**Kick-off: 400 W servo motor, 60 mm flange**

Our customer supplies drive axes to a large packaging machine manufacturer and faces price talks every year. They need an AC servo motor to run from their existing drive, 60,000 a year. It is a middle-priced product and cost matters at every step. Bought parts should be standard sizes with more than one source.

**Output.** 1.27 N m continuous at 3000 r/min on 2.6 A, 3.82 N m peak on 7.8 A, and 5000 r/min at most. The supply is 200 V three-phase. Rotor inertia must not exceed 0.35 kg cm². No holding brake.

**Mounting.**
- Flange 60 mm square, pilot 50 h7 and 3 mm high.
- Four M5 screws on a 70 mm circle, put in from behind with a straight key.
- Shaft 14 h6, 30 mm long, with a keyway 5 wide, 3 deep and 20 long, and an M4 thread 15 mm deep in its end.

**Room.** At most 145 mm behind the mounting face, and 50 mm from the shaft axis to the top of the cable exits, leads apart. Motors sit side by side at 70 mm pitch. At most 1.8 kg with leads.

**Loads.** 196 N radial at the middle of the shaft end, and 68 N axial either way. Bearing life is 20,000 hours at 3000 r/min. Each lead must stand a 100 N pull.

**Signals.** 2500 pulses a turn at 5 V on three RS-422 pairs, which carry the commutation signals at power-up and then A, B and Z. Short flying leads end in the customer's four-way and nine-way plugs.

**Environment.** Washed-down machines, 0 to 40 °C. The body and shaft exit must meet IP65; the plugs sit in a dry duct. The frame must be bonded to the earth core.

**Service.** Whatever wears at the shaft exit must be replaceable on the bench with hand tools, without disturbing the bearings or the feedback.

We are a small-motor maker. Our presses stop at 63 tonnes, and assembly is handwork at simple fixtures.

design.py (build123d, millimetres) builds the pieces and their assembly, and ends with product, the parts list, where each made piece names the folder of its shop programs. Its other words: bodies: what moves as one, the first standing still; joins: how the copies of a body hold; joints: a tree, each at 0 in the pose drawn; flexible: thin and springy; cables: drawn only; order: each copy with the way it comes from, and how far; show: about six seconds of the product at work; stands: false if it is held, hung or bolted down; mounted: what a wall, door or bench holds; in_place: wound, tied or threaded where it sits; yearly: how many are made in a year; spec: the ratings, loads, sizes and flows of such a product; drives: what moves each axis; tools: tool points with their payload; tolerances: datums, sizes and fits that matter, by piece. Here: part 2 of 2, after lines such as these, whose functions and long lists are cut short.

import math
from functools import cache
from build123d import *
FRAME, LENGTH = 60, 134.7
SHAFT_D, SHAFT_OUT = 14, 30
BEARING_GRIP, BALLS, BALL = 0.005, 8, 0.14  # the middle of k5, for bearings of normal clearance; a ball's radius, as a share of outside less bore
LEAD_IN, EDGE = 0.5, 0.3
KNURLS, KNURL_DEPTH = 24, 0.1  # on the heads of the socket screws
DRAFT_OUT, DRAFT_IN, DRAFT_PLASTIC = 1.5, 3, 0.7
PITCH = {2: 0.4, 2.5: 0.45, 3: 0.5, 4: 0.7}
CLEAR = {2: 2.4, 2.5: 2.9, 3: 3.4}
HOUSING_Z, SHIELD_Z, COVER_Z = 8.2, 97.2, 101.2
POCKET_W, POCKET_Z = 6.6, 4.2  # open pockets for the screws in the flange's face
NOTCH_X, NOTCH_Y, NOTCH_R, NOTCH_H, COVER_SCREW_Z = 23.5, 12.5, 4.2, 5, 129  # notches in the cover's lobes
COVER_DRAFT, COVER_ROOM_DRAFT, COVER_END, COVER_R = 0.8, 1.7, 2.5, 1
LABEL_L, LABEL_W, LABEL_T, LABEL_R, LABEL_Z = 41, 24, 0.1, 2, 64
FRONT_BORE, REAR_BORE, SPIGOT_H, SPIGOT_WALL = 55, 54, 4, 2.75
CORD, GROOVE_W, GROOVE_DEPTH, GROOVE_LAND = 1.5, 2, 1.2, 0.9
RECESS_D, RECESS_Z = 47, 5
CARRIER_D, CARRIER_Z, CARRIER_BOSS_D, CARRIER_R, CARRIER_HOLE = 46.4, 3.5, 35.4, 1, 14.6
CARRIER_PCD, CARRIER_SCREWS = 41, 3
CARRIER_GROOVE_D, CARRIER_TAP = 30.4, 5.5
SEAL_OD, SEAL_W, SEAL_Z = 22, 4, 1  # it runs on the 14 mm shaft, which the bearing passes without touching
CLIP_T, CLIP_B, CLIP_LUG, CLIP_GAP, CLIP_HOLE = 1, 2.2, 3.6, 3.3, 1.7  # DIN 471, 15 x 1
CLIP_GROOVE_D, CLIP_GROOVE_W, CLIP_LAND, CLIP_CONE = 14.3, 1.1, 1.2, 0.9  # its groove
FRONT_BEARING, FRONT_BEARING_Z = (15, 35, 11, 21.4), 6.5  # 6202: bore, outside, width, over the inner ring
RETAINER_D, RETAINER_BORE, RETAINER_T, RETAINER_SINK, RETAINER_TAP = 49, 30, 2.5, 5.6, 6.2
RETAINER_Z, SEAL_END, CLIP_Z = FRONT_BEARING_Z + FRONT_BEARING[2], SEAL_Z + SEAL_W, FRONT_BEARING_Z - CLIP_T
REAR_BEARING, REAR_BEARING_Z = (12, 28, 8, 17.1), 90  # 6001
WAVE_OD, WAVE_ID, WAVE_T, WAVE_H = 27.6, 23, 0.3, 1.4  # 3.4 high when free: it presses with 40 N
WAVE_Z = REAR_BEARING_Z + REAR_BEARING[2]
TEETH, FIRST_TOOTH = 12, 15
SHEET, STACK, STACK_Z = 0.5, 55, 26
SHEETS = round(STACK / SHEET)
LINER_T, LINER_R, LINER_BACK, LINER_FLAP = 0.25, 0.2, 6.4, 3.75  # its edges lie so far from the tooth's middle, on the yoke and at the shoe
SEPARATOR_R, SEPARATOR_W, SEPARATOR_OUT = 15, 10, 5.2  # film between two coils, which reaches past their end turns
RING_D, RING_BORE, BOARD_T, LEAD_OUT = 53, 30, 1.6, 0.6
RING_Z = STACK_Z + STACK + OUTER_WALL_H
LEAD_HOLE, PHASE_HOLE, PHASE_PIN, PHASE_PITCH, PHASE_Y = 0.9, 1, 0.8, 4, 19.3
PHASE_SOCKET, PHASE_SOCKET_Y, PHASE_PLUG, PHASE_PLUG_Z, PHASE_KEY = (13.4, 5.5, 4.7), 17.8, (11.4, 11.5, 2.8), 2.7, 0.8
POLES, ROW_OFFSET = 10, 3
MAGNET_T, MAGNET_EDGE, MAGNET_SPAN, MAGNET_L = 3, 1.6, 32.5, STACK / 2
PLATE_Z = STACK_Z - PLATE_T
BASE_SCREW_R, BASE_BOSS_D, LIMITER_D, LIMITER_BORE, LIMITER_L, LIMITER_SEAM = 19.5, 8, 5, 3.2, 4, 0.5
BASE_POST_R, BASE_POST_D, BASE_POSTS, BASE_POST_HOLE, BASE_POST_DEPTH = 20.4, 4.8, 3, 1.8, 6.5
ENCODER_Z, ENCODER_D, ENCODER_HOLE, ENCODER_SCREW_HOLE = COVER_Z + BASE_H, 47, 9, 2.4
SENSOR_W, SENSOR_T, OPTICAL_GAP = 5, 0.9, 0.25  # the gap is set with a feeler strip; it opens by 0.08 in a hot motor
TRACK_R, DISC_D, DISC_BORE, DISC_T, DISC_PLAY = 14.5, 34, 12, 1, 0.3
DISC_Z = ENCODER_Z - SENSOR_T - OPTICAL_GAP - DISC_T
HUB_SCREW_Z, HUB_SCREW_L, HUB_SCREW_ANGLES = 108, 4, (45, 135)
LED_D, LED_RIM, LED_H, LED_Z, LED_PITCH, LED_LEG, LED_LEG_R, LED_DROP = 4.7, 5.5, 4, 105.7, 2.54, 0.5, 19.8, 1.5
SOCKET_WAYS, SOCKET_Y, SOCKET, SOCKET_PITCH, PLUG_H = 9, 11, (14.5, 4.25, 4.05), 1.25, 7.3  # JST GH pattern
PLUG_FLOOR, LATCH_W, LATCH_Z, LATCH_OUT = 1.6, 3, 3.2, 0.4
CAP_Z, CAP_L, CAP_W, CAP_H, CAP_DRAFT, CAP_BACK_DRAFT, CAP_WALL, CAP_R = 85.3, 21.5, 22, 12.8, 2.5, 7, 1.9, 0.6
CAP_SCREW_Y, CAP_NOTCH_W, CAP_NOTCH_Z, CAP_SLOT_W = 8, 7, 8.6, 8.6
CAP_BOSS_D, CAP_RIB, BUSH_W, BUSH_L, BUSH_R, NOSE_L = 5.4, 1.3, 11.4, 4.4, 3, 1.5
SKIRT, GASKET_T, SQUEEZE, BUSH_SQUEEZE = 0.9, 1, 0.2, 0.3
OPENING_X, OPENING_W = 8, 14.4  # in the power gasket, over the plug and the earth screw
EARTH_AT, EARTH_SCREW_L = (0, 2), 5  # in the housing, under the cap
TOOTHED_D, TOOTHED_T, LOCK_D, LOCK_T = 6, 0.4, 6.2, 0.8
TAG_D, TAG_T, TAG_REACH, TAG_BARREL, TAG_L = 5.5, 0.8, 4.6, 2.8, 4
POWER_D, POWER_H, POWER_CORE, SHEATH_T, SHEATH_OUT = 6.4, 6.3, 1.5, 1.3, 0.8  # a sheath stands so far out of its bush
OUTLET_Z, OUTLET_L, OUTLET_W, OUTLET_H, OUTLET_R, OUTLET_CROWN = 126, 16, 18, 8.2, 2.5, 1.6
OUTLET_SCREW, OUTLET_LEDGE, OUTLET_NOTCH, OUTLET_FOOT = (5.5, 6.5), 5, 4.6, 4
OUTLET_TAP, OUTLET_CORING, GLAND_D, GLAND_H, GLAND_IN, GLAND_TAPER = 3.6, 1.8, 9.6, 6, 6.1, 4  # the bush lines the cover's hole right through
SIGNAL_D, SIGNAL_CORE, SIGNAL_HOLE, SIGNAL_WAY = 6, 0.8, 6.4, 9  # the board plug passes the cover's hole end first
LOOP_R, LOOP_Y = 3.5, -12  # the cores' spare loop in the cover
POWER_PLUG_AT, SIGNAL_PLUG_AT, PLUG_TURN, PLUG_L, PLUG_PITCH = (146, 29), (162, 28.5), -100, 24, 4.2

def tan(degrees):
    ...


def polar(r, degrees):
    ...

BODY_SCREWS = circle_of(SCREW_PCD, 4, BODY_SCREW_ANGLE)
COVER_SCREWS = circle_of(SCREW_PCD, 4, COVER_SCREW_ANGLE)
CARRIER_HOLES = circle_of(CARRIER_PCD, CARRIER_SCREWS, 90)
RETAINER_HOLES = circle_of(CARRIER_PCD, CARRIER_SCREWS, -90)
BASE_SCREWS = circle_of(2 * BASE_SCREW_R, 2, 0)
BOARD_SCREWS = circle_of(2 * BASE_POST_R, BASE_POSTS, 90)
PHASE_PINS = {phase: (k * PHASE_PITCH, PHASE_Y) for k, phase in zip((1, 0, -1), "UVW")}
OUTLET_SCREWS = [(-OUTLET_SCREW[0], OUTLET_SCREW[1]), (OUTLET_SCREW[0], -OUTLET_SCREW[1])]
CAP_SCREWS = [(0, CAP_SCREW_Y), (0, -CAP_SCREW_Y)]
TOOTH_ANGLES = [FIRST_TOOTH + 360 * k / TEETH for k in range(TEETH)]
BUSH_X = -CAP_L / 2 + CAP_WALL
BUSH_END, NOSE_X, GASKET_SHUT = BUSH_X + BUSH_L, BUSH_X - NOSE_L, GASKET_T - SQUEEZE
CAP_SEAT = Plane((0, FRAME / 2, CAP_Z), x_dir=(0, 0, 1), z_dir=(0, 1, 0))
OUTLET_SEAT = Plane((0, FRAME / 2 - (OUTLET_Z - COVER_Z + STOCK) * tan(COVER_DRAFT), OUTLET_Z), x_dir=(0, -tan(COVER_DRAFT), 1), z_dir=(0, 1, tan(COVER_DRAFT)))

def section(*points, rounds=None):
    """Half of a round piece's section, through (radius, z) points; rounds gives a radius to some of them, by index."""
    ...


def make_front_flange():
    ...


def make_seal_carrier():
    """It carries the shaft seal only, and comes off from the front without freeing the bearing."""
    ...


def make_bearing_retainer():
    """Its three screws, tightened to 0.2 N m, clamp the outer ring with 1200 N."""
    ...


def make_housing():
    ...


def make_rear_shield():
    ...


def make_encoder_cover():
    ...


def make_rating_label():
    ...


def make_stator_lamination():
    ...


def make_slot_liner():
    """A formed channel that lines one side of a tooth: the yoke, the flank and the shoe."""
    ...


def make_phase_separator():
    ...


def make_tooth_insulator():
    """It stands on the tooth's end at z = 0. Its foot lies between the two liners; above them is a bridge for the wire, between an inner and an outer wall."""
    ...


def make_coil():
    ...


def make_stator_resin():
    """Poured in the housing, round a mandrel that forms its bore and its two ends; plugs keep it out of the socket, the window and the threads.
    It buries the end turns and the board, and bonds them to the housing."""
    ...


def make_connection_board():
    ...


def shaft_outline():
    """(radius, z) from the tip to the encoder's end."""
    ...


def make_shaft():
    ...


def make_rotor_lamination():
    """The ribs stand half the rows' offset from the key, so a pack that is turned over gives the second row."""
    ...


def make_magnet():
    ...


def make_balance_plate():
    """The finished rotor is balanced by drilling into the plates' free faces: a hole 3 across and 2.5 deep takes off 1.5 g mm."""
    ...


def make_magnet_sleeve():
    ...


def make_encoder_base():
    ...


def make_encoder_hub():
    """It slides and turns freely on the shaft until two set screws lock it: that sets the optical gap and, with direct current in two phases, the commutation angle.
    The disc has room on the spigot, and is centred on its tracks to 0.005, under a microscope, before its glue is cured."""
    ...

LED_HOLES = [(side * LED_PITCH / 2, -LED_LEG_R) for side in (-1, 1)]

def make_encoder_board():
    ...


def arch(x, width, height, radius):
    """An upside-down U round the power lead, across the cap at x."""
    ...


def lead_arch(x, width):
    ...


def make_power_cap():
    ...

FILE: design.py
def make_power_gasket():
    """A frame and a bush, drawn free: the cap squeezes both. The bush is vulcanised on to the lead's sheath (118 mm2, 230 N);
    its shoulders take a pull to the cap's front wall, and its flat sides take a twist."""
    with BuildSketch() as opening:
        with Locations(((BUSH_END + OPENING_X) / 2, 0)):
            RectangleRounded(OPENING_X - BUSH_END, OPENING_W, CAP_R)
        with Locations(*CAP_SCREWS):
            Circle(CAP_BOSS_D / 2, mode=Mode.SUBTRACT)
    with BuildPart() as gasket:
        with BuildSketch():
            RectangleRounded(CAP_L - 2 * SKIRT - 0.2, CAP_W - 2 * SKIRT - 0.2, CAP_R)
            add(opening.sketch, mode=Mode.SUBTRACT)
            with Locations(*CAP_SCREWS):
                Circle(CLEAR[2.5] / 2, mode=Mode.SUBTRACT)
        extrude(amount=GASKET_T)
        extrude(arch(BUSH_X, BUSH_W, CAP_H - CAP_WALL + BUSH_SQUEEZE, BUSH_R), amount=BUSH_L)
        extrude(lead_arch(NOSE_X, CAP_SLOT_W - 0.1), amount=NOSE_L)
        with BuildSketch(Plane.YZ.offset(NOSE_X)):
            with Locations((0, POWER_H)):
                Circle(POWER_D / 2)
        extrude(amount=NOSE_L + BUSH_L, mode=Mode.SUBTRACT)
    return gasket.part


def outlet_corners(plane, width):
    """The two corners in which the outlet's screws stand."""
    with BuildSketch(plane) as corners:
        with Locations(*[(x + math.copysign(width / 2, x), y + math.copysign(width / 2, y)) for x, y in OUTLET_SCREWS]):
            RectangleRounded(2 * width, 2 * width, width / 2)
    return corners.sketch


@cache
def outlet_room():
    """The outlet stands on two feet, which set the gasket's squeeze."""
    r = GLAND_D / 2 + 0.05
    with BuildPart() as room:
        with BuildSketch():
            Rectangle(OUTLET_L + 1, OUTLET_W + 1)
            add(outlet_corners(Plane.XY, OUTLET_FOOT), mode=Mode.SUBTRACT)
        extrude(amount=GASKET_SHUT)
        revolve(section((0, GASKET_SHUT), (r, GASKET_SHUT), (r - (GLAND_H - GASKET_T) * tan(GLAND_TAPER), GLAND_H), (SIGNAL_HOLE / 2, GLAND_H), (SIGNAL_HOLE / 2 - 0.1, OUTLET_H), (0, OUTLET_H)), Axis.Z)
        with BuildSketch(Plane.XY.offset(OUTLET_LEDGE)):
            with Locations(*OUTLET_SCREWS):
                Circle(CLEAR[2] / 2 - 0.05)
        extrude(amount=-OUTLET_LEDGE, taper=-0.6)
        with BuildSketch():
            for x, y in OUTLET_SCREWS:
                SlotCenterPoint((-x / 2, y + math.copysign(EDGE, y)), (0, y + math.copysign(EDGE, y)), OUTLET_CORING)
        extrude(amount=GLAND_H, taper=DRAFT_PLASTIC)
    return room.part


def make_encoder_outlet():
    with BuildPart() as outlet:
        with BuildSketch():
            RectangleRounded(OUTLET_L, OUTLET_W, OUTLET_R)
        extrude(amount=OUTLET_H, taper=DRAFT_PLASTIC)
        fillet(outlet.faces().sort_by(Axis.Z)[-1].edges(), OUTLET_CROWN)
        extrude(outlet_corners(Plane.XY.offset(OUTLET_LEDGE), OUTLET_NOTCH), amount=OUTLET_H, taper=-DRAFT_PLASTIC, mode=Mode.SUBTRACT)
        add(outlet_room(), mode=Mode.SUBTRACT)
    return outlet.part


def make_outlet_gasket():
    """A flat gasket, drawn free, whose edge shows under the outlet. Its bush is vulcanised on to the lead's sheath (228 mm2, 450 N):
    the outlet's roof takes a pull, the cover a push, and the outlet's feet a twist."""
    r, spigot_r = GLAND_D / 2, SIGNAL_WAY / 2 - 0.05
    with BuildPart() as gasket:
        with BuildSketch():
            RectangleRounded(OUTLET_L - 2 * EDGE, OUTLET_W - 2 * EDGE, OUTLET_R - EDGE)
            add(outlet_corners(Plane.XY, OUTLET_FOOT + 0.1), mode=Mode.SUBTRACT)
        extrude(amount=GASKET_T)
        revolve(section((0, -GLAND_IN), (spigot_r - EDGE, -GLAND_IN), (spigot_r, 0), (r, 0), (r, GASKET_T), (r - (GLAND_H - GASKET_T) * tan(GLAND_TAPER), GLAND_H), (0, GLAND_H)), Axis.Z)
        Hole(SIGNAL_D / 2)
    return gasket.part


# ---------------------------------------------------------------- bought parts
def make_socket_screw(size, length):
    head, key = {2: (3.8, 1.5), 3: (5.5, 2.5)}[size]
    with BuildPart() as screw:
        revolve(section((0, -length), (size * 0.38, -length), (size / 2, size * 0.12 - length), (size / 2, 0), (head / 2, 0), (head / 2, size), (0, size), rounds={5: size / 10}), Axis.Z)
        with BuildSketch(Plane.XY.offset(size)):
            RegularPolygon(key / 2, 6, major_radius=False)
        extrude(amount=-0.55 * size, mode=Mode.SUBTRACT)
        with BuildSketch(Plane.XY.offset(size)):
            with PolarLocations(head / 2, KNURLS):
                RegularPolygon(KNURL_DEPTH, 4)
        extrude(amount=-0.8 * size, mode=Mode.SUBTRACT)
    return screw.part


def make_set_screw(size, length):
    with BuildPart() as screw:
        revolve(section((0, -length), (size * 0.35, -length), (size / 2, size * 0.15 - length), (size / 2, 0), (0, 0)), Axis.Z)
        with BuildSketch():
            RegularPolygon(size / 4, 6, major_radius=False)
        extrude(amount=-size / 2, mode=Mode.SUBTRACT)
    return screw.part


def make_pan_screw(size, length, point=0.12):
    head, high = {2: (4, 1.6), 2.2: (4.2, 1.8), 2.5: (5, 2.1), 3: (5.6, 2.4)}[size]
    with BuildPart() as screw:
        revolve(section((0, -length), (size * (0.5 - point / 2), -length), (size / 2, size * point - length), (size / 2, 0), (head / 2, 0), (head / 2, high), (0, high), rounds={5: 0.55 * high}), Axis.Z)
        with BuildSketch(Plane.XY.offset(high)):
            Rectangle(size, size / 4)
            Rectangle(size / 4, size)
        extrude(amount=-0.55 * high, mode=Mode.SUBTRACT)
    return screw.part


def make_sunk_screw(size, length):
    sink = (RETAINER_SINK - size) / 2
    with BuildPart() as screw:
        revolve(section((0, -length), (size * 0.4, -length), (size / 2, size * 0.1 - length), (size / 2, -sink), (RETAINER_SINK / 2, 0), (0, 0)), Axis.Z)
        with BuildSketch():
            RegularPolygon(0.3 * size, 6, major_radius=False)
        extrude(amount=-1.1, mode=Mode.SUBTRACT)
    return screw.part


def make_toothed_washer():
    with BuildPart() as washer:
        with BuildSketch():
            Circle(TOOTHED_D / 2)
            Circle(3.2 / 2, mode=Mode.SUBTRACT)
            with PolarLocations(TOOTHED_D / 2, 9):
                Rectangle(1.4, 0.3, mode=Mode.SUBTRACT)
        extrude(amount=TOOTHED_T)
    return washer.part


def make_lock_washer():
    with BuildPart() as washer:
        with BuildSketch():
            Circle(LOCK_D / 2)
            Circle(3.6 / 2, mode=Mode.SUBTRACT)
            Rectangle(LOCK_D, 0.25, align=(Align.MIN, Align.CENTER), mode=Mode.SUBTRACT)
        extrude(amount=LOCK_T)
    return washer.part


def make_tube(outside, bore, length):
    with BuildPart() as tube:
        with BuildSketch():
            Circle(outside / 2)
            Circle(bore / 2, mode=Mode.SUBTRACT)
        extrude(amount=length)
    return tube.part


def make_base_sleeve():
    """Its open seam closes as it is pressed in, so the moulded boss isn't stretched."""
    with BuildPart() as sleeve:
        add(make_tube(LIMITER_D, LIMITER_BORE, LIMITER_L))
        Box(LIMITER_SEAM, LIMITER_D, LIMITER_L, align=(Align.CENTER, Align.MIN, Align.MIN), mode=Mode.SUBTRACT)
    return sleeve.part


def make_circlip():
    inner, across = CLIP_GROOVE_D / 2, CLIP_GAP / 2 + CLIP_HOLE
    down = math.sqrt((inner + CLIP_LUG - CLIP_HOLE) ** 2 - across**2)
    with BuildPart() as ring:
        with BuildSketch():
            with Locations((0, 0.2 * CLIP_B)):
                Circle(inner + 0.8 * CLIP_B)  # off centre: the ring thins toward its lugs
            with Locations((-across, -0.6 * inner), (across, -0.6 * inner)):
                Rectangle(2 * CLIP_HOLE, inner + CLIP_LUG, align=(Align.CENTER, Align.MAX))
            Circle(inner + CLIP_LUG, mode=Mode.INTERSECT)
            Circle(inner, mode=Mode.SUBTRACT)
            Rectangle(CLIP_GAP, inner + 2 * CLIP_LUG, align=(Align.CENTER, Align.MAX), mode=Mode.SUBTRACT)
            with Locations((-across, -down), (across, -down)):
                Circle(CLIP_HOLE / 2, mode=Mode.SUBTRACT)
        extrude(amount=CLIP_T)
    return ring.part


def make_inner_ring(bore, outside, width, shoulder):
    with BuildPart() as ring:
        revolve(section((bore / 2, 0), (shoulder / 2, 0), (shoulder / 2, width), (bore / 2, width), rounds={0: 0.5, 3: 0.5}), Axis.Z)
        with Locations((0, 0, width / 2)):
            Torus((bore + outside) / 4, BALL * (outside - bore) + 0.02, mode=Mode.SUBTRACT)  # raceway
    return ring.part


def make_outer_ring(bore, outside, width, shoulder):
    """With its balls and seals."""
    lip, rim = shoulder / 2 + 0.05, (outside + bore - shoulder) / 2
    with BuildPart() as ring:
        revolve(section((outside / 2, 0), (outside / 2, width), (rim, width), (rim, width - EDGE), (lip, width - EDGE), (lip, EDGE), (rim, EDGE), (rim, 0), rounds={0: 0.5, 1: 0.5}), Axis.Z)
        with PolarLocations((bore + outside) / 4, BALLS):
            with Locations((0, 0, width / 2)):
                Sphere(BALL * (outside - bore))
    return ring.part


def make_shaft_seal():
    r, w = SHAFT_D / 2, SEAL_W
    room = SEAL_OD / 2 - r
    case = [(0.93, 0), (1, 0.1), (1, 0.9), (0.93, 1), (0.76, 1), (0.72, 0.95), (0.72, 0.28)]
    lip = [(0.3, 0.28), (0.25, 0.42), (0.3, 0.56), (0.3, 0.76), (0.36, 0.8), (0.36, 0.88), (0.3, 0.95), (0.23, 0.95), (0, 0.72), (0.205, 0.28), (0.22, 0)]
    with BuildPart() as seal:
        revolve(section(*[(r + a * room, b * w) for a, b in case], *[(r + a * w, b * w) for a, b in lip]), Axis.Z)
        with Locations((0, 0, 0.66 * w)):
            Torus(r + 0.34 * w, 0.07 * w)  # garter spring
    return seal.part


def make_o_ring(bore):
    with BuildPart() as ring:
        Torus((bore - CORD) / 2, CORD / 2)
    return ring.part


def make_wave_washer():
    wave = (WAVE_H - WAVE_T) / 2
    rim = lambda d: Edge.make_spline([(*polar(d / 2, a), wave + polar(wave, 3 * a)[0]) for a in range(0, 360, 10)], periodic=True)
    with BuildPart() as washer:
        extrude(Face.make_surface_from_curves(rim(WAVE_ID), rim(WAVE_OD)), amount=WAVE_T, dir=(0, 0, 1))
    return washer.part


def make_earth_tag():
    """A flag terminal: its barrel, crimped on the core, lies across the tongue."""
    barrel = Plane((-TAG_L / 2, -TAG_REACH, TAG_BARREL / 2), z_dir=(1, 0, 0))
    with BuildPart() as tag:
        with BuildSketch():
            Circle(TAG_D / 2)
            Rectangle(TAG_L, TAG_REACH, align=(Align.CENTER, Align.MAX))
            Circle(3.2 / 2, mode=Mode.SUBTRACT)
        extrude(amount=TAG_T)
        for d, mode in ((TAG_BARREL, Mode.ADD), (POWER_CORE, Mode.SUBTRACT)):
            with BuildSketch(barrel):
                Circle(d / 2)
            extrude(amount=TAG_L, mode=mode)
    return tag.part


def phase_section(play):
    """The phase plug across its length, at its nose; two corners are cut off as its key."""
    with BuildSketch(Plane((0, PHASE_Y, PHASE_PLUG_Z), x_dir=(-1, 0, 0), z_dir=(0, 1, 0))) as outline:
        Rectangle(PHASE_PLUG[0] + play, PHASE_PLUG[2] + play)
        chamfer(outline.vertices().group_by(Axis.Y)[-1], PHASE_KEY)
    return outline.sketch


def make_phase_socket():
    """It stands on the board at z = 0, and opens toward the housing's window."""
    with BuildPart() as socket:
        with Locations((0, PHASE_SOCKET_Y, 0)):
            Box(*PHASE_SOCKET, align=(Align.CENTER, Align.MIN, Align.MIN))
        extrude(phase_section(0.1), amount=PHASE_SOCKET[1], mode=Mode.SUBTRACT)
        with Locations((0, PHASE_Y + LATCH_Z, PHASE_PLUG_Z - EDGE)):
            Box(PHASE_SOCKET[0], 1.6, 1.4, align=(Align.CENTER, Align.MAX, Align.CENTER), mode=Mode.SUBTRACT)  # windows for the latches
        with Locations(*PHASE_PINS.values()):
            Cylinder(PHASE_PIN / 2, BOARD_T, align=(Align.CENTER, Align.CENTER, Align.MAX))
    return socket.part


def make_phase_plug():
    side, catch = PHASE_PLUG[0] / 2, PHASE_Y + LATCH_Z - 0.05
    with BuildPart() as plug:
        extrude(phase_section(0), amount=PHASE_PLUG[1])
        with BuildSketch(Plane.XY.offset(PHASE_PLUG_Z - EDGE)):
            with BuildLine():
                Polyline((side, catch - 1.4), (side + LATCH_OUT, catch), (-side - LATCH_OUT, catch), (-side, catch - 1.4), close=True)
            make_face()
        extrude(amount=0.6, both=True)
        with BuildSketch(Plane((0, PHASE_Y + PHASE_PLUG[1], PHASE_PLUG_Z), x_dir=(1, 0, 0), z_dir=(0, 1, 0))):
            with GridLocations(PHASE_PITCH, 0, len(PHASE_PINS), 1):
                Circle(POWER_CORE / 2 + 0.05)
        extrude(amount=-3, mode=Mode.SUBTRACT)
    return plug.part


def make_code_disc():
    with BuildPart() as disc:
        with BuildSketch():
            Circle(DISC_D / 2)
            Circle(DISC_BORE / 2, mode=Mode.SUBTRACT)
        extrude(amount=DISC_T)
    return disc.part


def make_led():
    """A can with a lens; its legs are formed to pass the disc and reach the board."""
    out, top = TRACK_R - LED_LEG_R, ENCODER_Z + BOARD_T + LEAD_OUT - LED_Z
    with BuildPart() as led:
        revolve(section((0, 0), (LED_RIM / 2, 0), (LED_RIM / 2, 0.5), (LED_D / 2, 0.5), (LED_D / 2, LED_H + 1), (0, LED_H + 1), rounds={4: 1.6}), Axis.Z)
        for x, _ in LED_HOLES:
            with BuildLine() as leg:
                FilletPolyline((x, 0, 0), (x, 0, -LED_DROP), (x, out, -LED_DROP), (x, out, top), radius=0.8)
            with BuildSketch(Plane((x, 0, 0))):
                Circle(LED_LEG / 2)
            sweep(path=leg.wire())
    return led.part


def make_photo_array():
    with BuildPart() as chip:
        Box(SENSOR_W, SENSOR_W, SENSOR_T, align=(Align.CENTER, Align.CENTER, Align.MAX))
    return chip.part


def make_board_socket():
    with BuildPart() as socket:
        Box(*SOCKET, align=(Align.CENTER, Align.CENTER, Align.MIN))
        with Locations((0, 0, PLUG_FLOOR)):
            Box(SOCKET[0] - 1.9, SOCKET[1] - 1.5, SOCKET[2], align=(Align.CENTER, Align.CENTER, Align.MIN), mode=Mode.SUBTRACT)
        with Locations((0, 0, LATCH_Z)):
            Box(LATCH_W + 0.2, SOCKET[1], 1.2, align=(Align.CENTER, Align.MIN, Align.MAX), mode=Mode.SUBTRACT)  # window for the latch
    return socket.part


def make_board_plug():
    side = SOCKET[1] / 2 - 0.8
    with BuildPart() as plug:
        with BuildSketch(Plane.XY.offset(PLUG_FLOOR)):
            Rectangle(SOCKET[0] - 2, 2 * side)
        extrude(amount=PLUG_H - PLUG_FLOOR)
        with BuildSketch(Plane.YZ):  # the latch, which also keys it
            with BuildLine():
                Polyline((side, LATCH_Z - 1.1), (side + LATCH_OUT, LATCH_Z - 0.05), (side, LATCH_Z - 0.05), close=True)
            make_face()
        extrude(amount=LATCH_W / 2, both=True)
        with BuildSketch(Plane.XY.offset(PLUG_H)):
            with GridLocations(SOCKET_PITCH, 0, SOCKET_WAYS, 1):
                Rectangle(1, 1.2)
        extrude(amount=-1.5, mode=Mode.SUBTRACT)
    return plug.part


def plug_width(ways):
    return ways * PLUG_PITCH + 3


def make_lead_plug(ways):
    """A keyed, latching housing with ways x ways contacts; the lead enters at x = 0."""
    width = plug_width(ways)
    with BuildPart() as plug:
        with BuildSketch(Plane.YZ):
            RectangleRounded(width, width, 0.8)
        extrude(amount=PLUG_L)
        with BuildSketch(Plane.YZ.offset(PLUG_L)) as mouth:
            with GridLocations(PLUG_PITCH, PLUG_PITCH, ways, ways):
                Rectangle(PLUG_PITCH - 0.6, PLUG_PITCH - 0.6)
            chamfer(mouth.vertices().group_by(Axis.Y)[0], 0.9)
            with GridLocations(PLUG_PITCH, PLUG_PITCH, ways, ways):
                Circle(0.6, mode=Mode.SUBTRACT)
        extrude(amount=-9, mode=Mode.SUBTRACT)
        with BuildSketch(Plane.XZ):
            with BuildLine():
                Polyline((PLUG_L - 5, width / 2), (PLUG_L - 5, width / 2 + 1.4), (PLUG_L - 4, width / 2 + 1.4), (PLUG_L - 1, width / 2), close=True)
            make_face()
        extrude(amount=1.7, both=True)
    return plug.part


# ---------------------------------------------------------------- places
MOTOR = Pos(0, 0, FRAME / 2) * Plane.YZ.location
ON_CAP, ON_OUTLET = MOTOR * CAP_SEAT.location, MOTOR * OUTLET_SEAT.location
FORWARD = Rot(180, 0, 0)  # turns a piece to face the shaft's tip
MIDDLE = STACK_Z + STACK / 2
GROOVE = GROOVE_LAND + GROOVE_W / 2


def at(z, x=0, y=0, turn=0):
    return MOTOR * Pos(x, y, z) * Rot(0, 0, turn)


ON_TAG = ON_CAP * Pos(*EARTH_AT, TOOTHED_T)
POWER_SHEATH, SIGNAL_SHEATH = (-CAP_L / 2 - SHEATH_OUT, BUSH_END + SHEATH_OUT), (-GLAND_IN - SHEATH_OUT, OUTLET_H + SHEATH_OUT)  # the ends of the leads' sheaths, from and to
MAGNET_ANGLES = [(row - 0.5) * ROW_OFFSET + 360 * k / POLES for row in (0, 1) for k in range(POLES)]
ON_POWER_PLUG = Pos(*POWER_PLUG_AT, plug_width(2) / 2) * Rot(0, 0, PLUG_TURN)
ON_SIGNAL_PLUG = Pos(*SIGNAL_PLUG_AT, plug_width(3) / 2) * Rot(0, 0, PLUG_TURN)


def make_sheath(d, start, end):
    return make_tube(d, d - 2 * SHEATH_T, end - start)


if __name__ == "__main__":
    stator_lamination, rotor_lamination = make_stator_lamination(), make_rotor_lamination()
    liner, separator, insulator, coil, magnet, plate = make_slot_liner(), make_phase_separator(), make_tooth_insulator(), make_coil(), make_magnet(), make_balance_plate()
    rear_o_ring, body_screw, cover_screw = make_o_ring(REAR_BORE), make_socket_screw(3, 10), make_socket_screw(3, 40)
    carrier_screw, cap_screw, outlet_screw = make_pan_screw(2.5, 6), make_pan_screw(2.5, 12), make_pan_screw(2, 8)
    base_screw, board_screw, retainer_screw = make_pan_screw(3, 8), make_pan_screw(2.2, 6.5, 0.8), make_sunk_screw(2.5, 8)
    hub_screw, limiter = make_set_screw(3, HUB_SCREW_L), make_base_sleeve()
    assembly = Compound(children=[
        MOTOR * make_housing(),  # Housing-1
        MOTOR * make_front_flange(),  # Front flange-1
        MOTOR * make_seal_carrier(),  # Seal carrier-1
        at(RETAINER_Z) * make_bearing_retainer(),  # Bearing retainer-1
        MOTOR * make_rear_shield(),  # Rear shield-1
        MOTOR * make_encoder_cover(),  # Encoder cover-1
        Location((LABEL_Z, -FRAME / 2, FRAME / 2), (90, 0, 0)) * make_rating_label(),  # Rating label-1
        *[at(STACK_Z + k * SHEET, turn=a) * stator_lamination for a in TOOTH_ANGLES for k in range(SHEETS)],  # Stator lamination
        *[at(MIDDLE, turn=a) * Rot(flip, 0, 0) * liner for a in TOOTH_ANGLES for flip in (0, 180)],  # Slot liner
        *[at(MIDDLE, turn=a) * Rot(flip, 0, 0) * Pos(0, 0, STACK / 2) * insulator for a in TOOTH_ANGLES for flip in (0, 180)],  # Tooth insulator
        *[at(MIDDLE, turn=a) * coil for a in TOOTH_ANGLES],  # Coil
        *[at(MIDDLE, turn=a + 180 / TEETH) * Location((SEPARATOR_R + SEPARATOR_W / 2, LINER_T / 2, 0), (90, 0, 0)) * separator for a in TOOTH_ANGLES],  # Phase separator
        at(MIDDLE) * make_stator_resin(),  # Stator resin-1
        at(RING_Z) * make_connection_board(),  # Connection board-1
        at(RING_Z + BOARD_T) * make_phase_socket(),  # Phase socket-1
        at(RING_Z + BOARD_T) * make_phase_plug(),  # Phase plug-1
        MOTOR * make_shaft(),  # Shaft-1
        *[at(STACK_Z + k * SHEET) * rotor_lamination for k in range(SHEETS // 2)],  # Rotor lamination
        *[at(MIDDLE + (k + 1) * SHEET) * Rot(0, 180, 0) * rotor_lamination for k in range(SHEETS // 2)],  # Rotor lamination
        *[at(STACK_Z + k // POLES * MAGNET_L, turn=a) * magnet for k, a in enumerate(MAGNET_ANGLES)],  # Magnet
        *[at(z) * plate for z in (PLATE_Z, STACK_Z + STACK)],  # Balance plate
        at(PLATE_Z) * make_magnet_sleeve(),  # Magnet sleeve-1
        at(FRONT_BEARING_Z) * make_inner_ring(*FRONT_BEARING),  # Front bearing inner-1
        at(FRONT_BEARING_Z) * make_outer_ring(*FRONT_BEARING),  # Front bearing outer-1
        at(CLIP_Z) * make_circlip(),  # Circlip-1
        at(REAR_BEARING_Z) * make_inner_ring(*REAR_BEARING),  # Rear bearing inner-1
        at(REAR_BEARING_Z) * make_outer_ring(*REAR_BEARING),  # Rear bearing outer-1
        at(WAVE_Z) * make_wave_washer(),  # Wave washer-1
        at(SEAL_END) * FORWARD * make_shaft_seal(),  # Shaft seal-1
        at(RECESS_Z - GROOVE_DEPTH / 2) * make_o_ring(CARRIER_GROOVE_D - GROOVE_W + 2 * CORD),  # Carrier O-ring-1
        at(HOUSING_Z + GROOVE) * make_o_ring(FRONT_BORE),  # Front O-ring-1
        *[at(z) * rear_o_ring for z in (SHIELD_Z - GROOVE, COVER_Z + GROOVE)],  # Rear O-ring
        at(COVER_Z) * make_encoder_base(),  # Encoder base-1
        *[at(COVER_Z, x, y) * limiter for x, y in BASE_SCREWS],  # Base sleeve
        at(LED_Z, 0, -TRACK_R) * make_led(),  # Encoder LED-1
        MOTOR * make_encoder_hub(),  # Encoder hub-1
        at(DISC_Z) * make_code_disc(),  # Code disc-1
        at(ENCODER_Z) * make_encoder_board(),  # Encoder board-1
        at(ENCODER_Z, 0, -TRACK_R) * make_photo_array(),  # Photo array-1
        at(ENCODER_Z + BOARD_T, 0, SOCKET_Y) * make_board_socket(),  # Board socket-1
        at(ENCODER_Z + BOARD_T, 0, SOCKET_Y) * make_board_plug(),  # Board plug-1
        ON_CAP * make_power_cap(),  # Power cap-1
        ON_CAP * make_power_gasket(),  # Power gasket-1
        ON_OUTLET * make_encoder_outlet(),  # Encoder outlet-1
        ON_OUTLET * make_outlet_gasket(),  # Outlet gasket-1
        ON_POWER_PLUG * make_lead_plug(2),  # Power plug-1
        ON_SIGNAL_PLUG * make_lead_plug(3),  # Encoder plug-1
        ON_TAG * make_earth_tag(),  # Earth tag-1
        ON_TAG * Pos(0, 0, -TOOTHED_T) * make_toothed_washer(),  # Toothed washer-1
        ON_TAG * Pos(0, 0, TAG_T) * make_lock_washer(),  # Lock washer-1
        ON_TAG * Pos(0, 0, TAG_T + LOCK_T) * make_pan_screw(3, EARTH_SCREW_L),  # Earth screw-1
        ON_CAP * Location((POWER_SHEATH[0], 0, POWER_H), (0, 90, 0)) * make_sheath(POWER_D, *POWER_SHEATH),  # Power sheath-1
        ON_OUTLET * Pos(0, 0, SIGNAL_SHEATH[0]) * make_sheath(SIGNAL_D, *SIGNAL_SHEATH),  # Encoder sheath-1
        *[at(RETAINER_Z + RETAINER_T, x, y) * retainer_screw for x, y in RETAINER_HOLES],  # Retainer screw
        *[at(POCKET_Z, x, y) * FORWARD * body_screw for x, y in BODY_SCREWS],  # Body screw
        *[at(COVER_Z, x, y) * body_screw for x, y in BODY_SCREWS],  # Body screw
        *[at(COVER_SCREW_Z, x, y) * cover_screw for x, y in COVER_SCREWS],  # Cover screw
        *[at(CARRIER_Z, x, y) * FORWARD * carrier_screw for x, y in CARRIER_HOLES],  # Carrier screw
        *[at(COVER_Z + LIMITER_L, x, y) * base_screw for x, y in BASE_SCREWS],  # Base screw
        *[at(HUB_SCREW_Z, turn=a) * Location((shaft_outline()[-2][0] + HUB_SCREW_L, 0, 0), (0, 90, 0)) * hub_screw for a in HUB_SCREW_ANGLES],  # Hub screw
        *[at(ENCODER_Z + BOARD_T, x, y) * board_screw for x, y in BOARD_SCREWS],  # Board screw
        *[ON_CAP * Pos(x, y, CAP_NOTCH_Z) * cap_screw for x, y in CAP_SCREWS],  # Cap screw
        *[ON_OUTLET * Pos(x, y, OUTLET_LEDGE) * outlet_screw for x, y in OUTLET_SCREWS],  # Outlet screw
    ])


# ---------------------------------------------------------------- product
def copies(name, count, first=1):
    return [f"{name}-{k}" for k in range(first, first + count)]


def made(name, material, finish, **more):
    return {name: {"folder": name.lower().replace(" ", "_"), "material": material, "finish": finish, **more}}


def put(names, way, travel):
    return {"put": [names] if isinstance(names, str) else names, "from": list(way), "travel": travel}


def through(place, point, heading):
    """A point of a cable on the frame, given in a place's coordinates."""
    start = (place * Pos(*point)).position
    return ["frame", list(start), list(((place * Pos(Vector(*point) + Vector(*heading))).position - start).normalized())]


def core(d, colour, *points):
    return {"d": d, "finish": f"{colour} plastic", "through": list(points)}


FRONT, REAR, UP, OUTLET_UP, FLOOR = (-1, 0, 0), (1, 0, 0), (0, 0, 1), (tan(COVER_DRAFT), 0, 1), Location()
STACKS = [copies("Stator lamination", SHEETS, 1 + k * SHEETS) for k in range(TEETH)]
LINERS = [copies("Slot liner", 2, 1 + 2 * k) for k in range(TEETH)]
INSULATORS = [copies("Tooth insulator", 2, 1 + 2 * k) for k in range(TEETH)]  # rear, front
COILS, CORE, MAGNETS = copies("Coil", TEETH), copies("Rotor lamination", SHEETS), copies("Magnet", 2 * POLES)
FRONT_RINGS, REAR_RINGS = ["Front bearing inner-1", "Front bearing outer-1"], ["Rear bearing inner-1", "Rear bearing outer-1"]
PACKS, SEPARATORS, HUB_SCREWS = [CORE[:SHEETS // 2], CORE[SHEETS // 2:]], copies("Phase separator", TEETH), copies("Hub screw", 2)


def segment_steps(k):
    side = lambda sign: (0, *polar(1, TOOTH_ANGLES[k] + 90 * sign))
    return [{"put": STACKS[k][:1]}, *[put(sheet, REAR, 2) for sheet in STACKS[k][1:]], put(LINERS[k][0], side(1), 8), put(LINERS[k][1], side(-1), 8),
            put(INSULATORS[k][0], REAR, 6), put(INSULATORS[k][1], FRONT, 6), {"put": [COILS[k]], "in_place": "wound"}]


def power_core(colour, angle, *end):
    """From the lead through the end of its sheath; angle places it round the lead's axis."""
    y, z = polar(POWER_CORE / math.sqrt(2), angle)
    return core(POWER_CORE, colour, *[through(ON_CAP, (x, y, POWER_H + z), (1, 0, 0)) for x in POWER_SHEATH], *end)


def phase_end(phase):
    return through(MOTOR, (PHASE_PINS[phase][0], PHASE_Y + PHASE_PLUG[1], RING_Z + BOARD_T + PHASE_PLUG_Z), (0, -1, 0))


def signal_core(way, colour):
    """Through the sheath, round a spare loop that lets the plug be mated with the cover 50 mm off, and into its way of the plug."""
    x, (across, along) = (way - SOCKET_WAYS // 2) * SOCKET_PITCH, ((k - 1) * SIGNAL_CORE for k in divmod(way, 3))
    top = ENCODER_Z + BOARD_T + PLUG_H
    return core(SIGNAL_CORE, colour, *[through(ON_OUTLET, (along, across, h), (0, 0, -1)) for h in (*SIGNAL_SHEATH[::-1], SIGNAL_SHEATH[0] - LOOP_R)],
                *[through(MOTOR, (x, y, top + z), (0, *heading)) for y, z, heading in (
                    (SOCKET_Y - LOOP_R, 2 * LOOP_R, (-1, 0)), (LOOP_Y, 2 * LOOP_R, (-1, 0)), (LOOP_Y - LOOP_R, LOOP_R, (0, -1)), (LOOP_Y, 0, (1, 0)), (SOCKET_Y - LOOP_R, LOOP_R, (1, 0)), (SOCKET_Y, 0, (0, -1)))])


product = {
    "name": "AC servo motor, 400 W, 60 mm frame",
    "yearly": 60000,
    "pieces": {
        **made("Housing", "aluminium 6063-T6", "black anodised"),
        **made("Front flange", "aluminium A380", "bright aluminium"),
        **made("Seal carrier", "aluminium A380", "black paint"),
        **made("Bearing retainer", "structural steel S355", "zinc steel"),
        **made("Rear shield", "aluminium A380", "black paint"),

        **made("Encoder cover", "aluminium A380", "black paint"),
        **made("Rating label", "PET", "white plastic"),
        **made("Stator lamination", "electrical steel M400-50A", "steel"),
        **made("Slot liner", "PET", "white plastic"),
        **made("Phase separator", "PET", "white plastic"),
        **made("Tooth insulator", "PBT-GF30 V0", "#e6dfc8 plastic"),
        **made("Coil", "copper", "copper", flexible=True),
        **made("Connection board", "FR4", "green"),
        **made("Shaft", "steel C45", "bright steel"),
        **made("Rotor lamination", "electrical steel M400-50A", "steel"),
        **made("Balance plate", "brass C260", "brass"),
        **made("Magnet sleeve", "stainless steel 304", "stainless steel"),
        **made("Encoder base", "PBT-GF30 V0", "black plastic"),
        **made("Encoder hub", "aluminium 6061-T6", "aluminium"),
        **made("Encoder board", "FR4", "green"),
        **made("Power cap", "PBT-GF30 V0", "black plastic"),
        **made("Power gasket", "rubber NBR", "black rubber"),
        **made("Encoder outlet", "PBT-GF30 V0", "black plastic"),
        **made("Outlet gasket", "rubber NBR", "black rubber"),
        "Stator resin": {"bought": "heat-conducting epoxy potting resin, class F", "material": "epoxy", "finish": "#4a3b2a plastic", "grams": 13},
        "Magnet": {"bought": "NdFeB arc magnet N48SH, 27.5 x 6.9 x 3, crowned, nickel plated", "material": "neodymium-iron-boron", "finish": "nickel", "grams": 3.56},
        "Front bearing inner": {"bought": "BEARING 6202"},
        "Front bearing outer": {"bought": "BEARING 6202"},
        "Circlip": {"bought": "shaft circlip DIN 471 15 x 1, groove 14.3 x 1.1", "material": "spring steel", "finish": "blackened steel", "grams": 0.7, "flexible": True},  # pliers open it
        "Rear bearing inner": {"bought": "BEARING 6001"},
        "Rear bearing outer": {"bought": "BEARING 6001"},
        "Wave washer": {"bought": "wave spring washer for bearing 6001, 27.6 x 23 x 0.3, 40 N", "material": "spring steel", "finish": "bright steel", "grams": 0.43, "flexible": True},
        "Shaft seal": {"bought": "rotary shaft seal 14 x 22 x 4, type A, fkm", "material": "rubber FKM", "finish": "black rubber", "grams": 2},  # its lip faces out
        "Carrier O-ring": {"bought": "ORING 28x1.5"},
        "Front O-ring": {"bought": "ORING 52x1.5"},
        "Rear O-ring": {"bought": "ORING 51x1.5"},
        "Code disc": {"bought": "glass code disc 34 x 12 x 1, 2500 lines with index and commutation tracks", "material": "glass", "finish": "clear", "grams": 2},
        "Encoder LED": {"bought": "infrared encoder LED 850 nm 20 mA, collimated, TO-18, 125 C", "material": "steel and glass", "finish": "nickel", "grams": 0.4},
        "Photo array": {"bought": "phased photodiode array with reticle and comparators, A B Z U V W for 2500 lines at R 14.5, 5 V, 120 C, QFN 5 x 5", "material": "epoxy", "finish": "black plastic", "grams": 0.07},
        "Board socket": {"bought": "latching socket, 1.25 mm pitch, 9 ways, upright, 125 C", "material": "PA6", "finish": "#efe9d6 plastic", "grams": 0.3},
        "Board plug": {"bought": "latching plug, 1.25 mm pitch, 9 ways, 125 C", "material": "PA6", "finish": "white plastic", "grams": 0.2},
        "Phase socket": {"bought": "keyed right-angle socket, 4 mm pitch, 3 ways, 300 V 10 A, 150 C", "material": "PA6", "finish": "#efe9d6 plastic", "grams": 0.5},
        "Phase plug": {"bought": "keyed latching plug, 4 mm pitch, 3 ways, 300 V 10 A, 150 C", "material": "PA6", "finish": "white plastic", "grams": 0.6},
        "Power plug": {"bought": "Mini-Fit plug, 4 ways, 600 V 9 A", "material": "PA6", "finish": "white plastic", "grams": 3},
        "Encoder plug": {"bought": "Mini Mate-N-Lok plug, 9 ways", "material": "PA6", "finish": "white plastic", "grams": 5},
        "Earth tag": {"bought": "crimp ring terminal M3, flag type, 0.75 mm2", "material": "copper, tinned", "finish": "tinned", "grams": 0.3},
        "Toothed washer": {"bought": "serrated lock washer M3, DIN 6798 A, 3.2 x 6 x 0.4", "material": "zinc steel", "finish": "zinc steel", "grams": 0.06},
        "Lock washer": {"bought": "spring lock washer M3, DIN 127 B, 3.1 x 6.2 x 0.8", "material": "zinc steel", "finish": "zinc steel", "grams": 0.11},
        "Power sheath": {"bought": "end of the power lead's rubber sheath, 6.4 mm", "material": "rubber CR", "finish": "black rubber", "grams": 0.2},
        "Encoder sheath": {"bought": "end of the encoder lead's rubber sheath, 6 mm", "material": "rubber CR", "finish": "black rubber", "grams": 0.3},
        "Base sleeve": {"bought": "split-seam brass compression limiter for M3, 3.2 x 5 x 4", "material": "brass", "finish": "brass", "grams": 0.4},
        "Earth screw": {"bought": "ISO7045 M3x5"},
        "Retainer screw": {"bought": "ISO10642 M2.5x8"},
        "Body screw": {"bought": "ISO4762 M3x10", "finish": "blackened steel"},
        "Cover screw": {"bought": "ISO4762 M3x40", "finish": "blackened steel"},
        "Carrier screw": {"bought": "ISO7045 M2.5x6", "finish": "blackened steel"},
        "Base screw": {"bought": "ISO7045 M3x8"},
        "Hub screw": {"bought": "ISO4026 M3x4"},
        "Board screw": {"bought": "TAPPING 2.2x6.5"},
        "Cap screw": {"bought": "self-sealing pan head screw M2.5 x 12, with an O-ring in its head", "material": "steel", "finish": "blackened steel", "grams": 0.7,
                      "threads": [{"male": True, "d": 2.5, "pitch": PITCH[2.5], "from": [0, 0, 0], "to": [0, 0, -12]}]},  # its thread goes through the housing's wall
        "Outlet screw": {"bought": "ISO7045 M2x8", "finish": "blackened steel"},
    },
    "bodies": {
        "frame": ["Housing-1"],
        "rotor": ["Shaft-1", *CORE, *MAGNETS, *copies("Balance plate", 2), "Magnet sleeve-1", FRONT_RINGS[0], "Circlip-1", REAR_RINGS[0], "Encoder hub-1", "Code disc-1", *HUB_SCREWS],
    },
    # The machine screws, but for the earth screw, go in with medium thread adhesive, which isn't listed
    "joins": [
        *[[a, b, "press"] for stack in STACKS for a, b in zip(stack, stack[1:])],  # by their dimples, in the die
        *[[a, b, "glue"] for pack in PACKS for a, b in zip(pack, pack[1:])],  # self-bonding varnish on the sheet, set in the die's heated stacking chute
        *[[stack[k], "Housing-1", "glue"] for stack in STACKS for k in (0, -1)],
        *[[liner, stack[0], "glue"] for pair, stack in zip(LINERS, STACKS) for liner in pair],  # by the resin that soaks the winding
        *[[end, sheet, "glue"] for ends, stack in zip(INSULATORS, STACKS) for end, sheet in zip(ends, (stack[-1], stack[0]))],
        *[["Stator resin-1", end, "glue"] for ends in INSULATORS for end in ends],
        *[["Stator resin-1", other, "glue"] for other in (*SEPARATORS, "Housing-1")],
        *[[part, "Connection board-1", "solder"] for part in (*COILS, "Phase socket-1")],
        ["Phase plug-1", "Phase socket-1", "snap"],
        *[[pack[k], "Shaft-1", "glue"] for pack in PACKS for k in (0, -1)],  # retaining compound along the whole pack; the keys take the torque
        *[[ring, "Shaft-1", "press"] for ring in (*copies("Balance plate", 2), FRONT_RINGS[0], REAR_RINGS[0])],
        *[[magnet, f"Balance plate-{1 + k // POLES}", "glue"] for k, magnet in enumerate(MAGNETS)],
        *[["Magnet sleeve-1", plate, "glue"] for plate in copies("Balance plate", 2)],
        ["Shaft seal-1", "Seal carrier-1", "press"],
        ["Code disc-1", "Encoder hub-1", "glue"],
        ["Encoder LED-1", "Encoder base-1", "glue"],
        *[[sleeve, "Encoder base-1", "press"] for sleeve in copies("Base sleeve", 2)],
        ["Power gasket-1", "Power sheath-1", "overmould"],
        ["Outlet gasket-1", "Encoder sheath-1", "overmould"],
        *[[part, "Encoder board-1", "solder"] for part in ("Encoder LED-1", "Photo array-1", "Board socket-1")],
        ["Board plug-1", "Board socket-1", "snap"],
        ["Rating label-1", "Housing-1", "glue"],
    ],
    "joints": [{"name": "shaft", "type": "hinge", "on": "frame", "moves": "rotor", "at": [0, 0, FRAME / 2], "axis": [1, 0, 0]}],
    # 184 turns a phase, of 1.76 ohm, give 1.52 N m at 2.6 A (1.42 with hot magnets) and 4.2 N m at 7.8 A (3.99 with hot magnets); 3000 rpm rated, 5000 at most
    "drives": [{"joint": "shaft", "by": ["Stator lamination-1", "Magnet-1"], "rated": 1.27, "peak": 3.82, "speed": 30000, "brake": False}],
    "tools": [{"on": "Shaft-1", "at": [-SHAFT_OUT / 2, 0, FRAME / 2], "payload_kg": 20}],  # the shaft's rated side load, 196 N
    # Rails, both from the servo drive, which stands apart and holds the fuses, the overload trip and the stop circuit:
    #   200 V three-phase, 2.6 A, 7.8 A peak: power plug, U red, V white, W black (0.75 mm2), phase plug, phase socket, connection board, twelve coils in star
    #   earth: power plug, green core (the longest), earth tag, on a screw of its own in the housing, which holds the stator; the castings are screwed to that on bare, masked faces
    #   5 V, 0.15 A: encoder plug, encoder lead, board plug, encoder board and its LED; three RS-422 pairs return U, V, W at power-up and then A, B, Z; the ninth core is the shield
    "cables": [
        {"d": POWER_D, "finish": "black rubber", "through": [
            through(ON_CAP, (POWER_SHEATH[0], 0, POWER_H), FRONT),
            through(FLOOR, (59, 1, 72.5), (-0.7, 0.2, 0.7)), through(FLOOR, (52.5, 8.5, 88.5), (0.05, 0.55, 0.85)), through(FLOOR, (61, 23, 100), (0.65, 0.75, 0.15)), through(FLOOR, (83, 44, 81), (0.35, 0.2, -0.9)),
            through(FLOOR, (98.5, 48.5, 60.5), (0.8, 0.3, -0.55)), through(FLOOR, (135, 76, 38), (0.7, 0.4, -0.6)), through(FLOOR, (154, 64, 11), (0.1, -0.8, -0.5)), through(ON_POWER_PLUG, (0, 0, 0), REAR)]},
        power_core("red", 0, phase_end("U")),
        power_core("white", 270, phase_end("V")),
        power_core("black", 180, phase_end("W")),
        power_core("green", 90, through(ON_CAP, (2, -1.3, 9.9), (1, -0.2, 0)), through(ON_CAP, (6.2, -2, 5.9), (0, 0, -1)), through(ON_TAG, (TAG_L / 2, -TAG_REACH, TAG_BARREL / 2), (-1, 0, 0))),
        {"d": SIGNAL_D, "finish": "black rubber", "through": [
            through(ON_OUTLET, (0, 0, SIGNAL_SHEATH[1]), UP),
            through(FLOOR, (129.5, 5.5, 84.5), (0.3, 0.55, 0.75)), through(FLOOR, (150, 32, 91), (0.65, 0.7, -0.25)), through(FLOOR, (195, 71, 58), (0.5, 0.45, -0.75)),
            through(FLOOR, (201, 82, 20), (-0.3, -0.15, -0.95)), through(FLOOR, (177, 62, 4.5), (-0.6, -0.8, 0)), through(ON_SIGNAL_PLUG, (0, 0, 0), REAR)]},
        *[signal_core(way, colour) for way, colour in enumerate(("red", "black", "blue", "purple", "green", "yellow", "orange", "white", "grey"))],
    ],
    "order": [
        *[{"group": f"segment {k + 1}", "steps": segment_steps(k)} for k in range(TEETH)],
        {"group": "ring", "steps": [{"put": ["Connection board-1"]}, put("Phase socket-1", REAR, 4)]},
        {"group": "stator", "steps": [{"put": ["@segment 1"]}, *[put(f"@segment {k + 1}", REAR, 74) for k in range(1, TEETH)], put(SEPARATORS, REAR, 69), put("@ring", REAR, 5)]},
        *[{"group": f"pack {k + 1}", "steps": [{"put": pack[:1]}, *[put(sheet, REAR, 2) for sheet in pack[1:]]]} for k, pack in enumerate(PACKS)],
        {"group": "carrier", "steps": [{"put": ["Seal carrier-1"]}, put("Shaft seal-1", REAR, 8), put("Carrier O-ring-1", REAR, 4)]},
        {"group": "rotor", "steps": [
            {"put": ["Shaft-1"]}, *[put(ring, REAR, 94) for ring in ("Balance plate-1", "@pack 1", "@pack 2")],
            *[put(magnet, (0, *polar(1, angle)), 6) for magnet, angle in zip(MAGNETS, MAGNET_ANGLES)],
            put("Balance plate-2", REAR, 35), put("Magnet sleeve-1", REAR, 94), put(FRONT_RINGS, FRONT, 50), put("Circlip-1", FRONT, 40), put(REAR_RINGS, REAR, 25)]},
        {"group": "flange", "steps": [{"put": ["Front flange-1"]}, put("Front O-ring-1", REAR, 10)]},
        {"group": "front end", "steps": [
            {"put": ["@rotor"]}, put("@flange", FRONT, 50), put("Bearing retainer-1", REAR, 99), put(copies("Retainer screw", CARRIER_SCREWS), REAR, 12)]},
        {"group": "shield", "steps": [
            {"put": ["Rear shield-1"]}, put("Rear O-ring-1", FRONT, 10), put("Rear O-ring-2", REAR, 6), put("Wave washer-1", FRONT, 12)]},
        {"group": "base", "steps": [{"put": ["Encoder base-1"]}, put(copies("Base sleeve", 2), REAR, 6)]},
        {"group": "disc", "steps": [{"put": ["Encoder hub-1"]}, put("Code disc-1", REAR, 4)]},
        {"group": "board", "steps": [{"put": ["Encoder board-1"]}, put("Photo array-1", FRONT, 3), put("Board socket-1", REAR, 3)]},
        {"group": "power lead", "steps": [{"put": ["Power sheath-1"]}, put("Power gasket-1", REAR, 10)]},
        {"group": "encoder lead", "steps": [{"put": ["Encoder sheath-1"]}, put("Outlet gasket-1", OUTLET_UP, 16), put("Encoder outlet-1", OUTLET_UP, 12)]},
        {"put": ["Housing-1"]},
        put("@stator", FRONT, 89),  # a gauge through the window, in the phase socket, clocks it while the housing cools
        {"put": ["Stator resin-1"], "in_place": "poured"},
        put("@front end", FRONT, 109),
        put(copies("Body screw", 4), FRONT, 15),
        put("@shield", REAR, 25),
        put(copies("Body screw", 4, 5), REAR, 15),
        put("@power lead", UP, 5),
        put("Phase plug-1", UP, 14),
        *[put(f"{part}-1", UP, 15) for part in ("Toothed washer", "Earth tag", "Lock washer", "Earth screw")],
        put("Power cap-1", UP, 15),
        put(copies("Cap screw", 2), UP, 18),
        put("@base", REAR, 15),
        put(copies("Base screw", 2), REAR, 18),
        put("Encoder LED-1", REAR, 12),
        put("@disc", REAR, 15),
        put("@board", REAR, 6),
        put(copies("Board screw", BASE_POSTS), REAR, 10),
        *[put(screw, (0, *polar(1, angle)), 25) for screw, angle in zip(HUB_SCREWS, HUB_SCREW_ANGLES)],  # with the gap and the angle set
        put("Board plug-1", REAR, 6),  # it has been passed in through the cover's hole
        put("Encoder cover-1", REAR, 25),
        put(copies("Cover screw", 4), REAR, 48),
        put("@encoder lead", OUTLET_UP, 12),
        put(copies("Outlet screw", 2), OUTLET_UP, 12),
        put("@carrier", FRONT, 40),
        put(copies("Carrier screw", CARRIER_SCREWS), FRONT, 12),
        put("Rating label-1", (0, -1, 0), 3),
        put(["Power plug-1", "Encoder plug-1"], UP, 20),
    ],
    "show": [{"move": {"shaft": 180}, "seconds": 1}, {"move": {"shaft": 90}, "seconds": 0.7}, {"move": {"shaft": 1080}, "seconds": 2.3, "steady": True}, {"move": {"shaft": 0}, "seconds": 2}],
    # both bearing seats are k5, which is js5 about the size as drawn
    "tolerances": {"Shaft": {"features": [{"at": [(bore + BEARING_GRIP) / 2, 0, z + width / 2], "size": "js5"}
                                          for (bore, _, width, _), z in ((FRONT_BEARING, FRONT_BEARING_Z), (REAR_BEARING, REAR_BEARING_Z))]}},
    "stands": False,
    "mounted": ["Front flange-1"],
    "spec": {
        "grams": 1670, "volts": 200, "watts": 400, "ip": 65,  # watts at the shaft; IP65 holds for the body, and the two plugs are open ones
        "mates": [["Front flange-1", "PCD 70"], ["Shaft-1", "M4"]],
        "loads": [{"on": "Shaft-1", "newtons": 196, "way": [0, 0, -1], "at": [-SHAFT_OUT / 2, 0, FRAME / 2]}, {"on": "Shaft-1", "newtons": 68, "way": [1, 0, 0], "at": [-SHAFT_OUT, 0, FRAME / 2]}],
    },
}
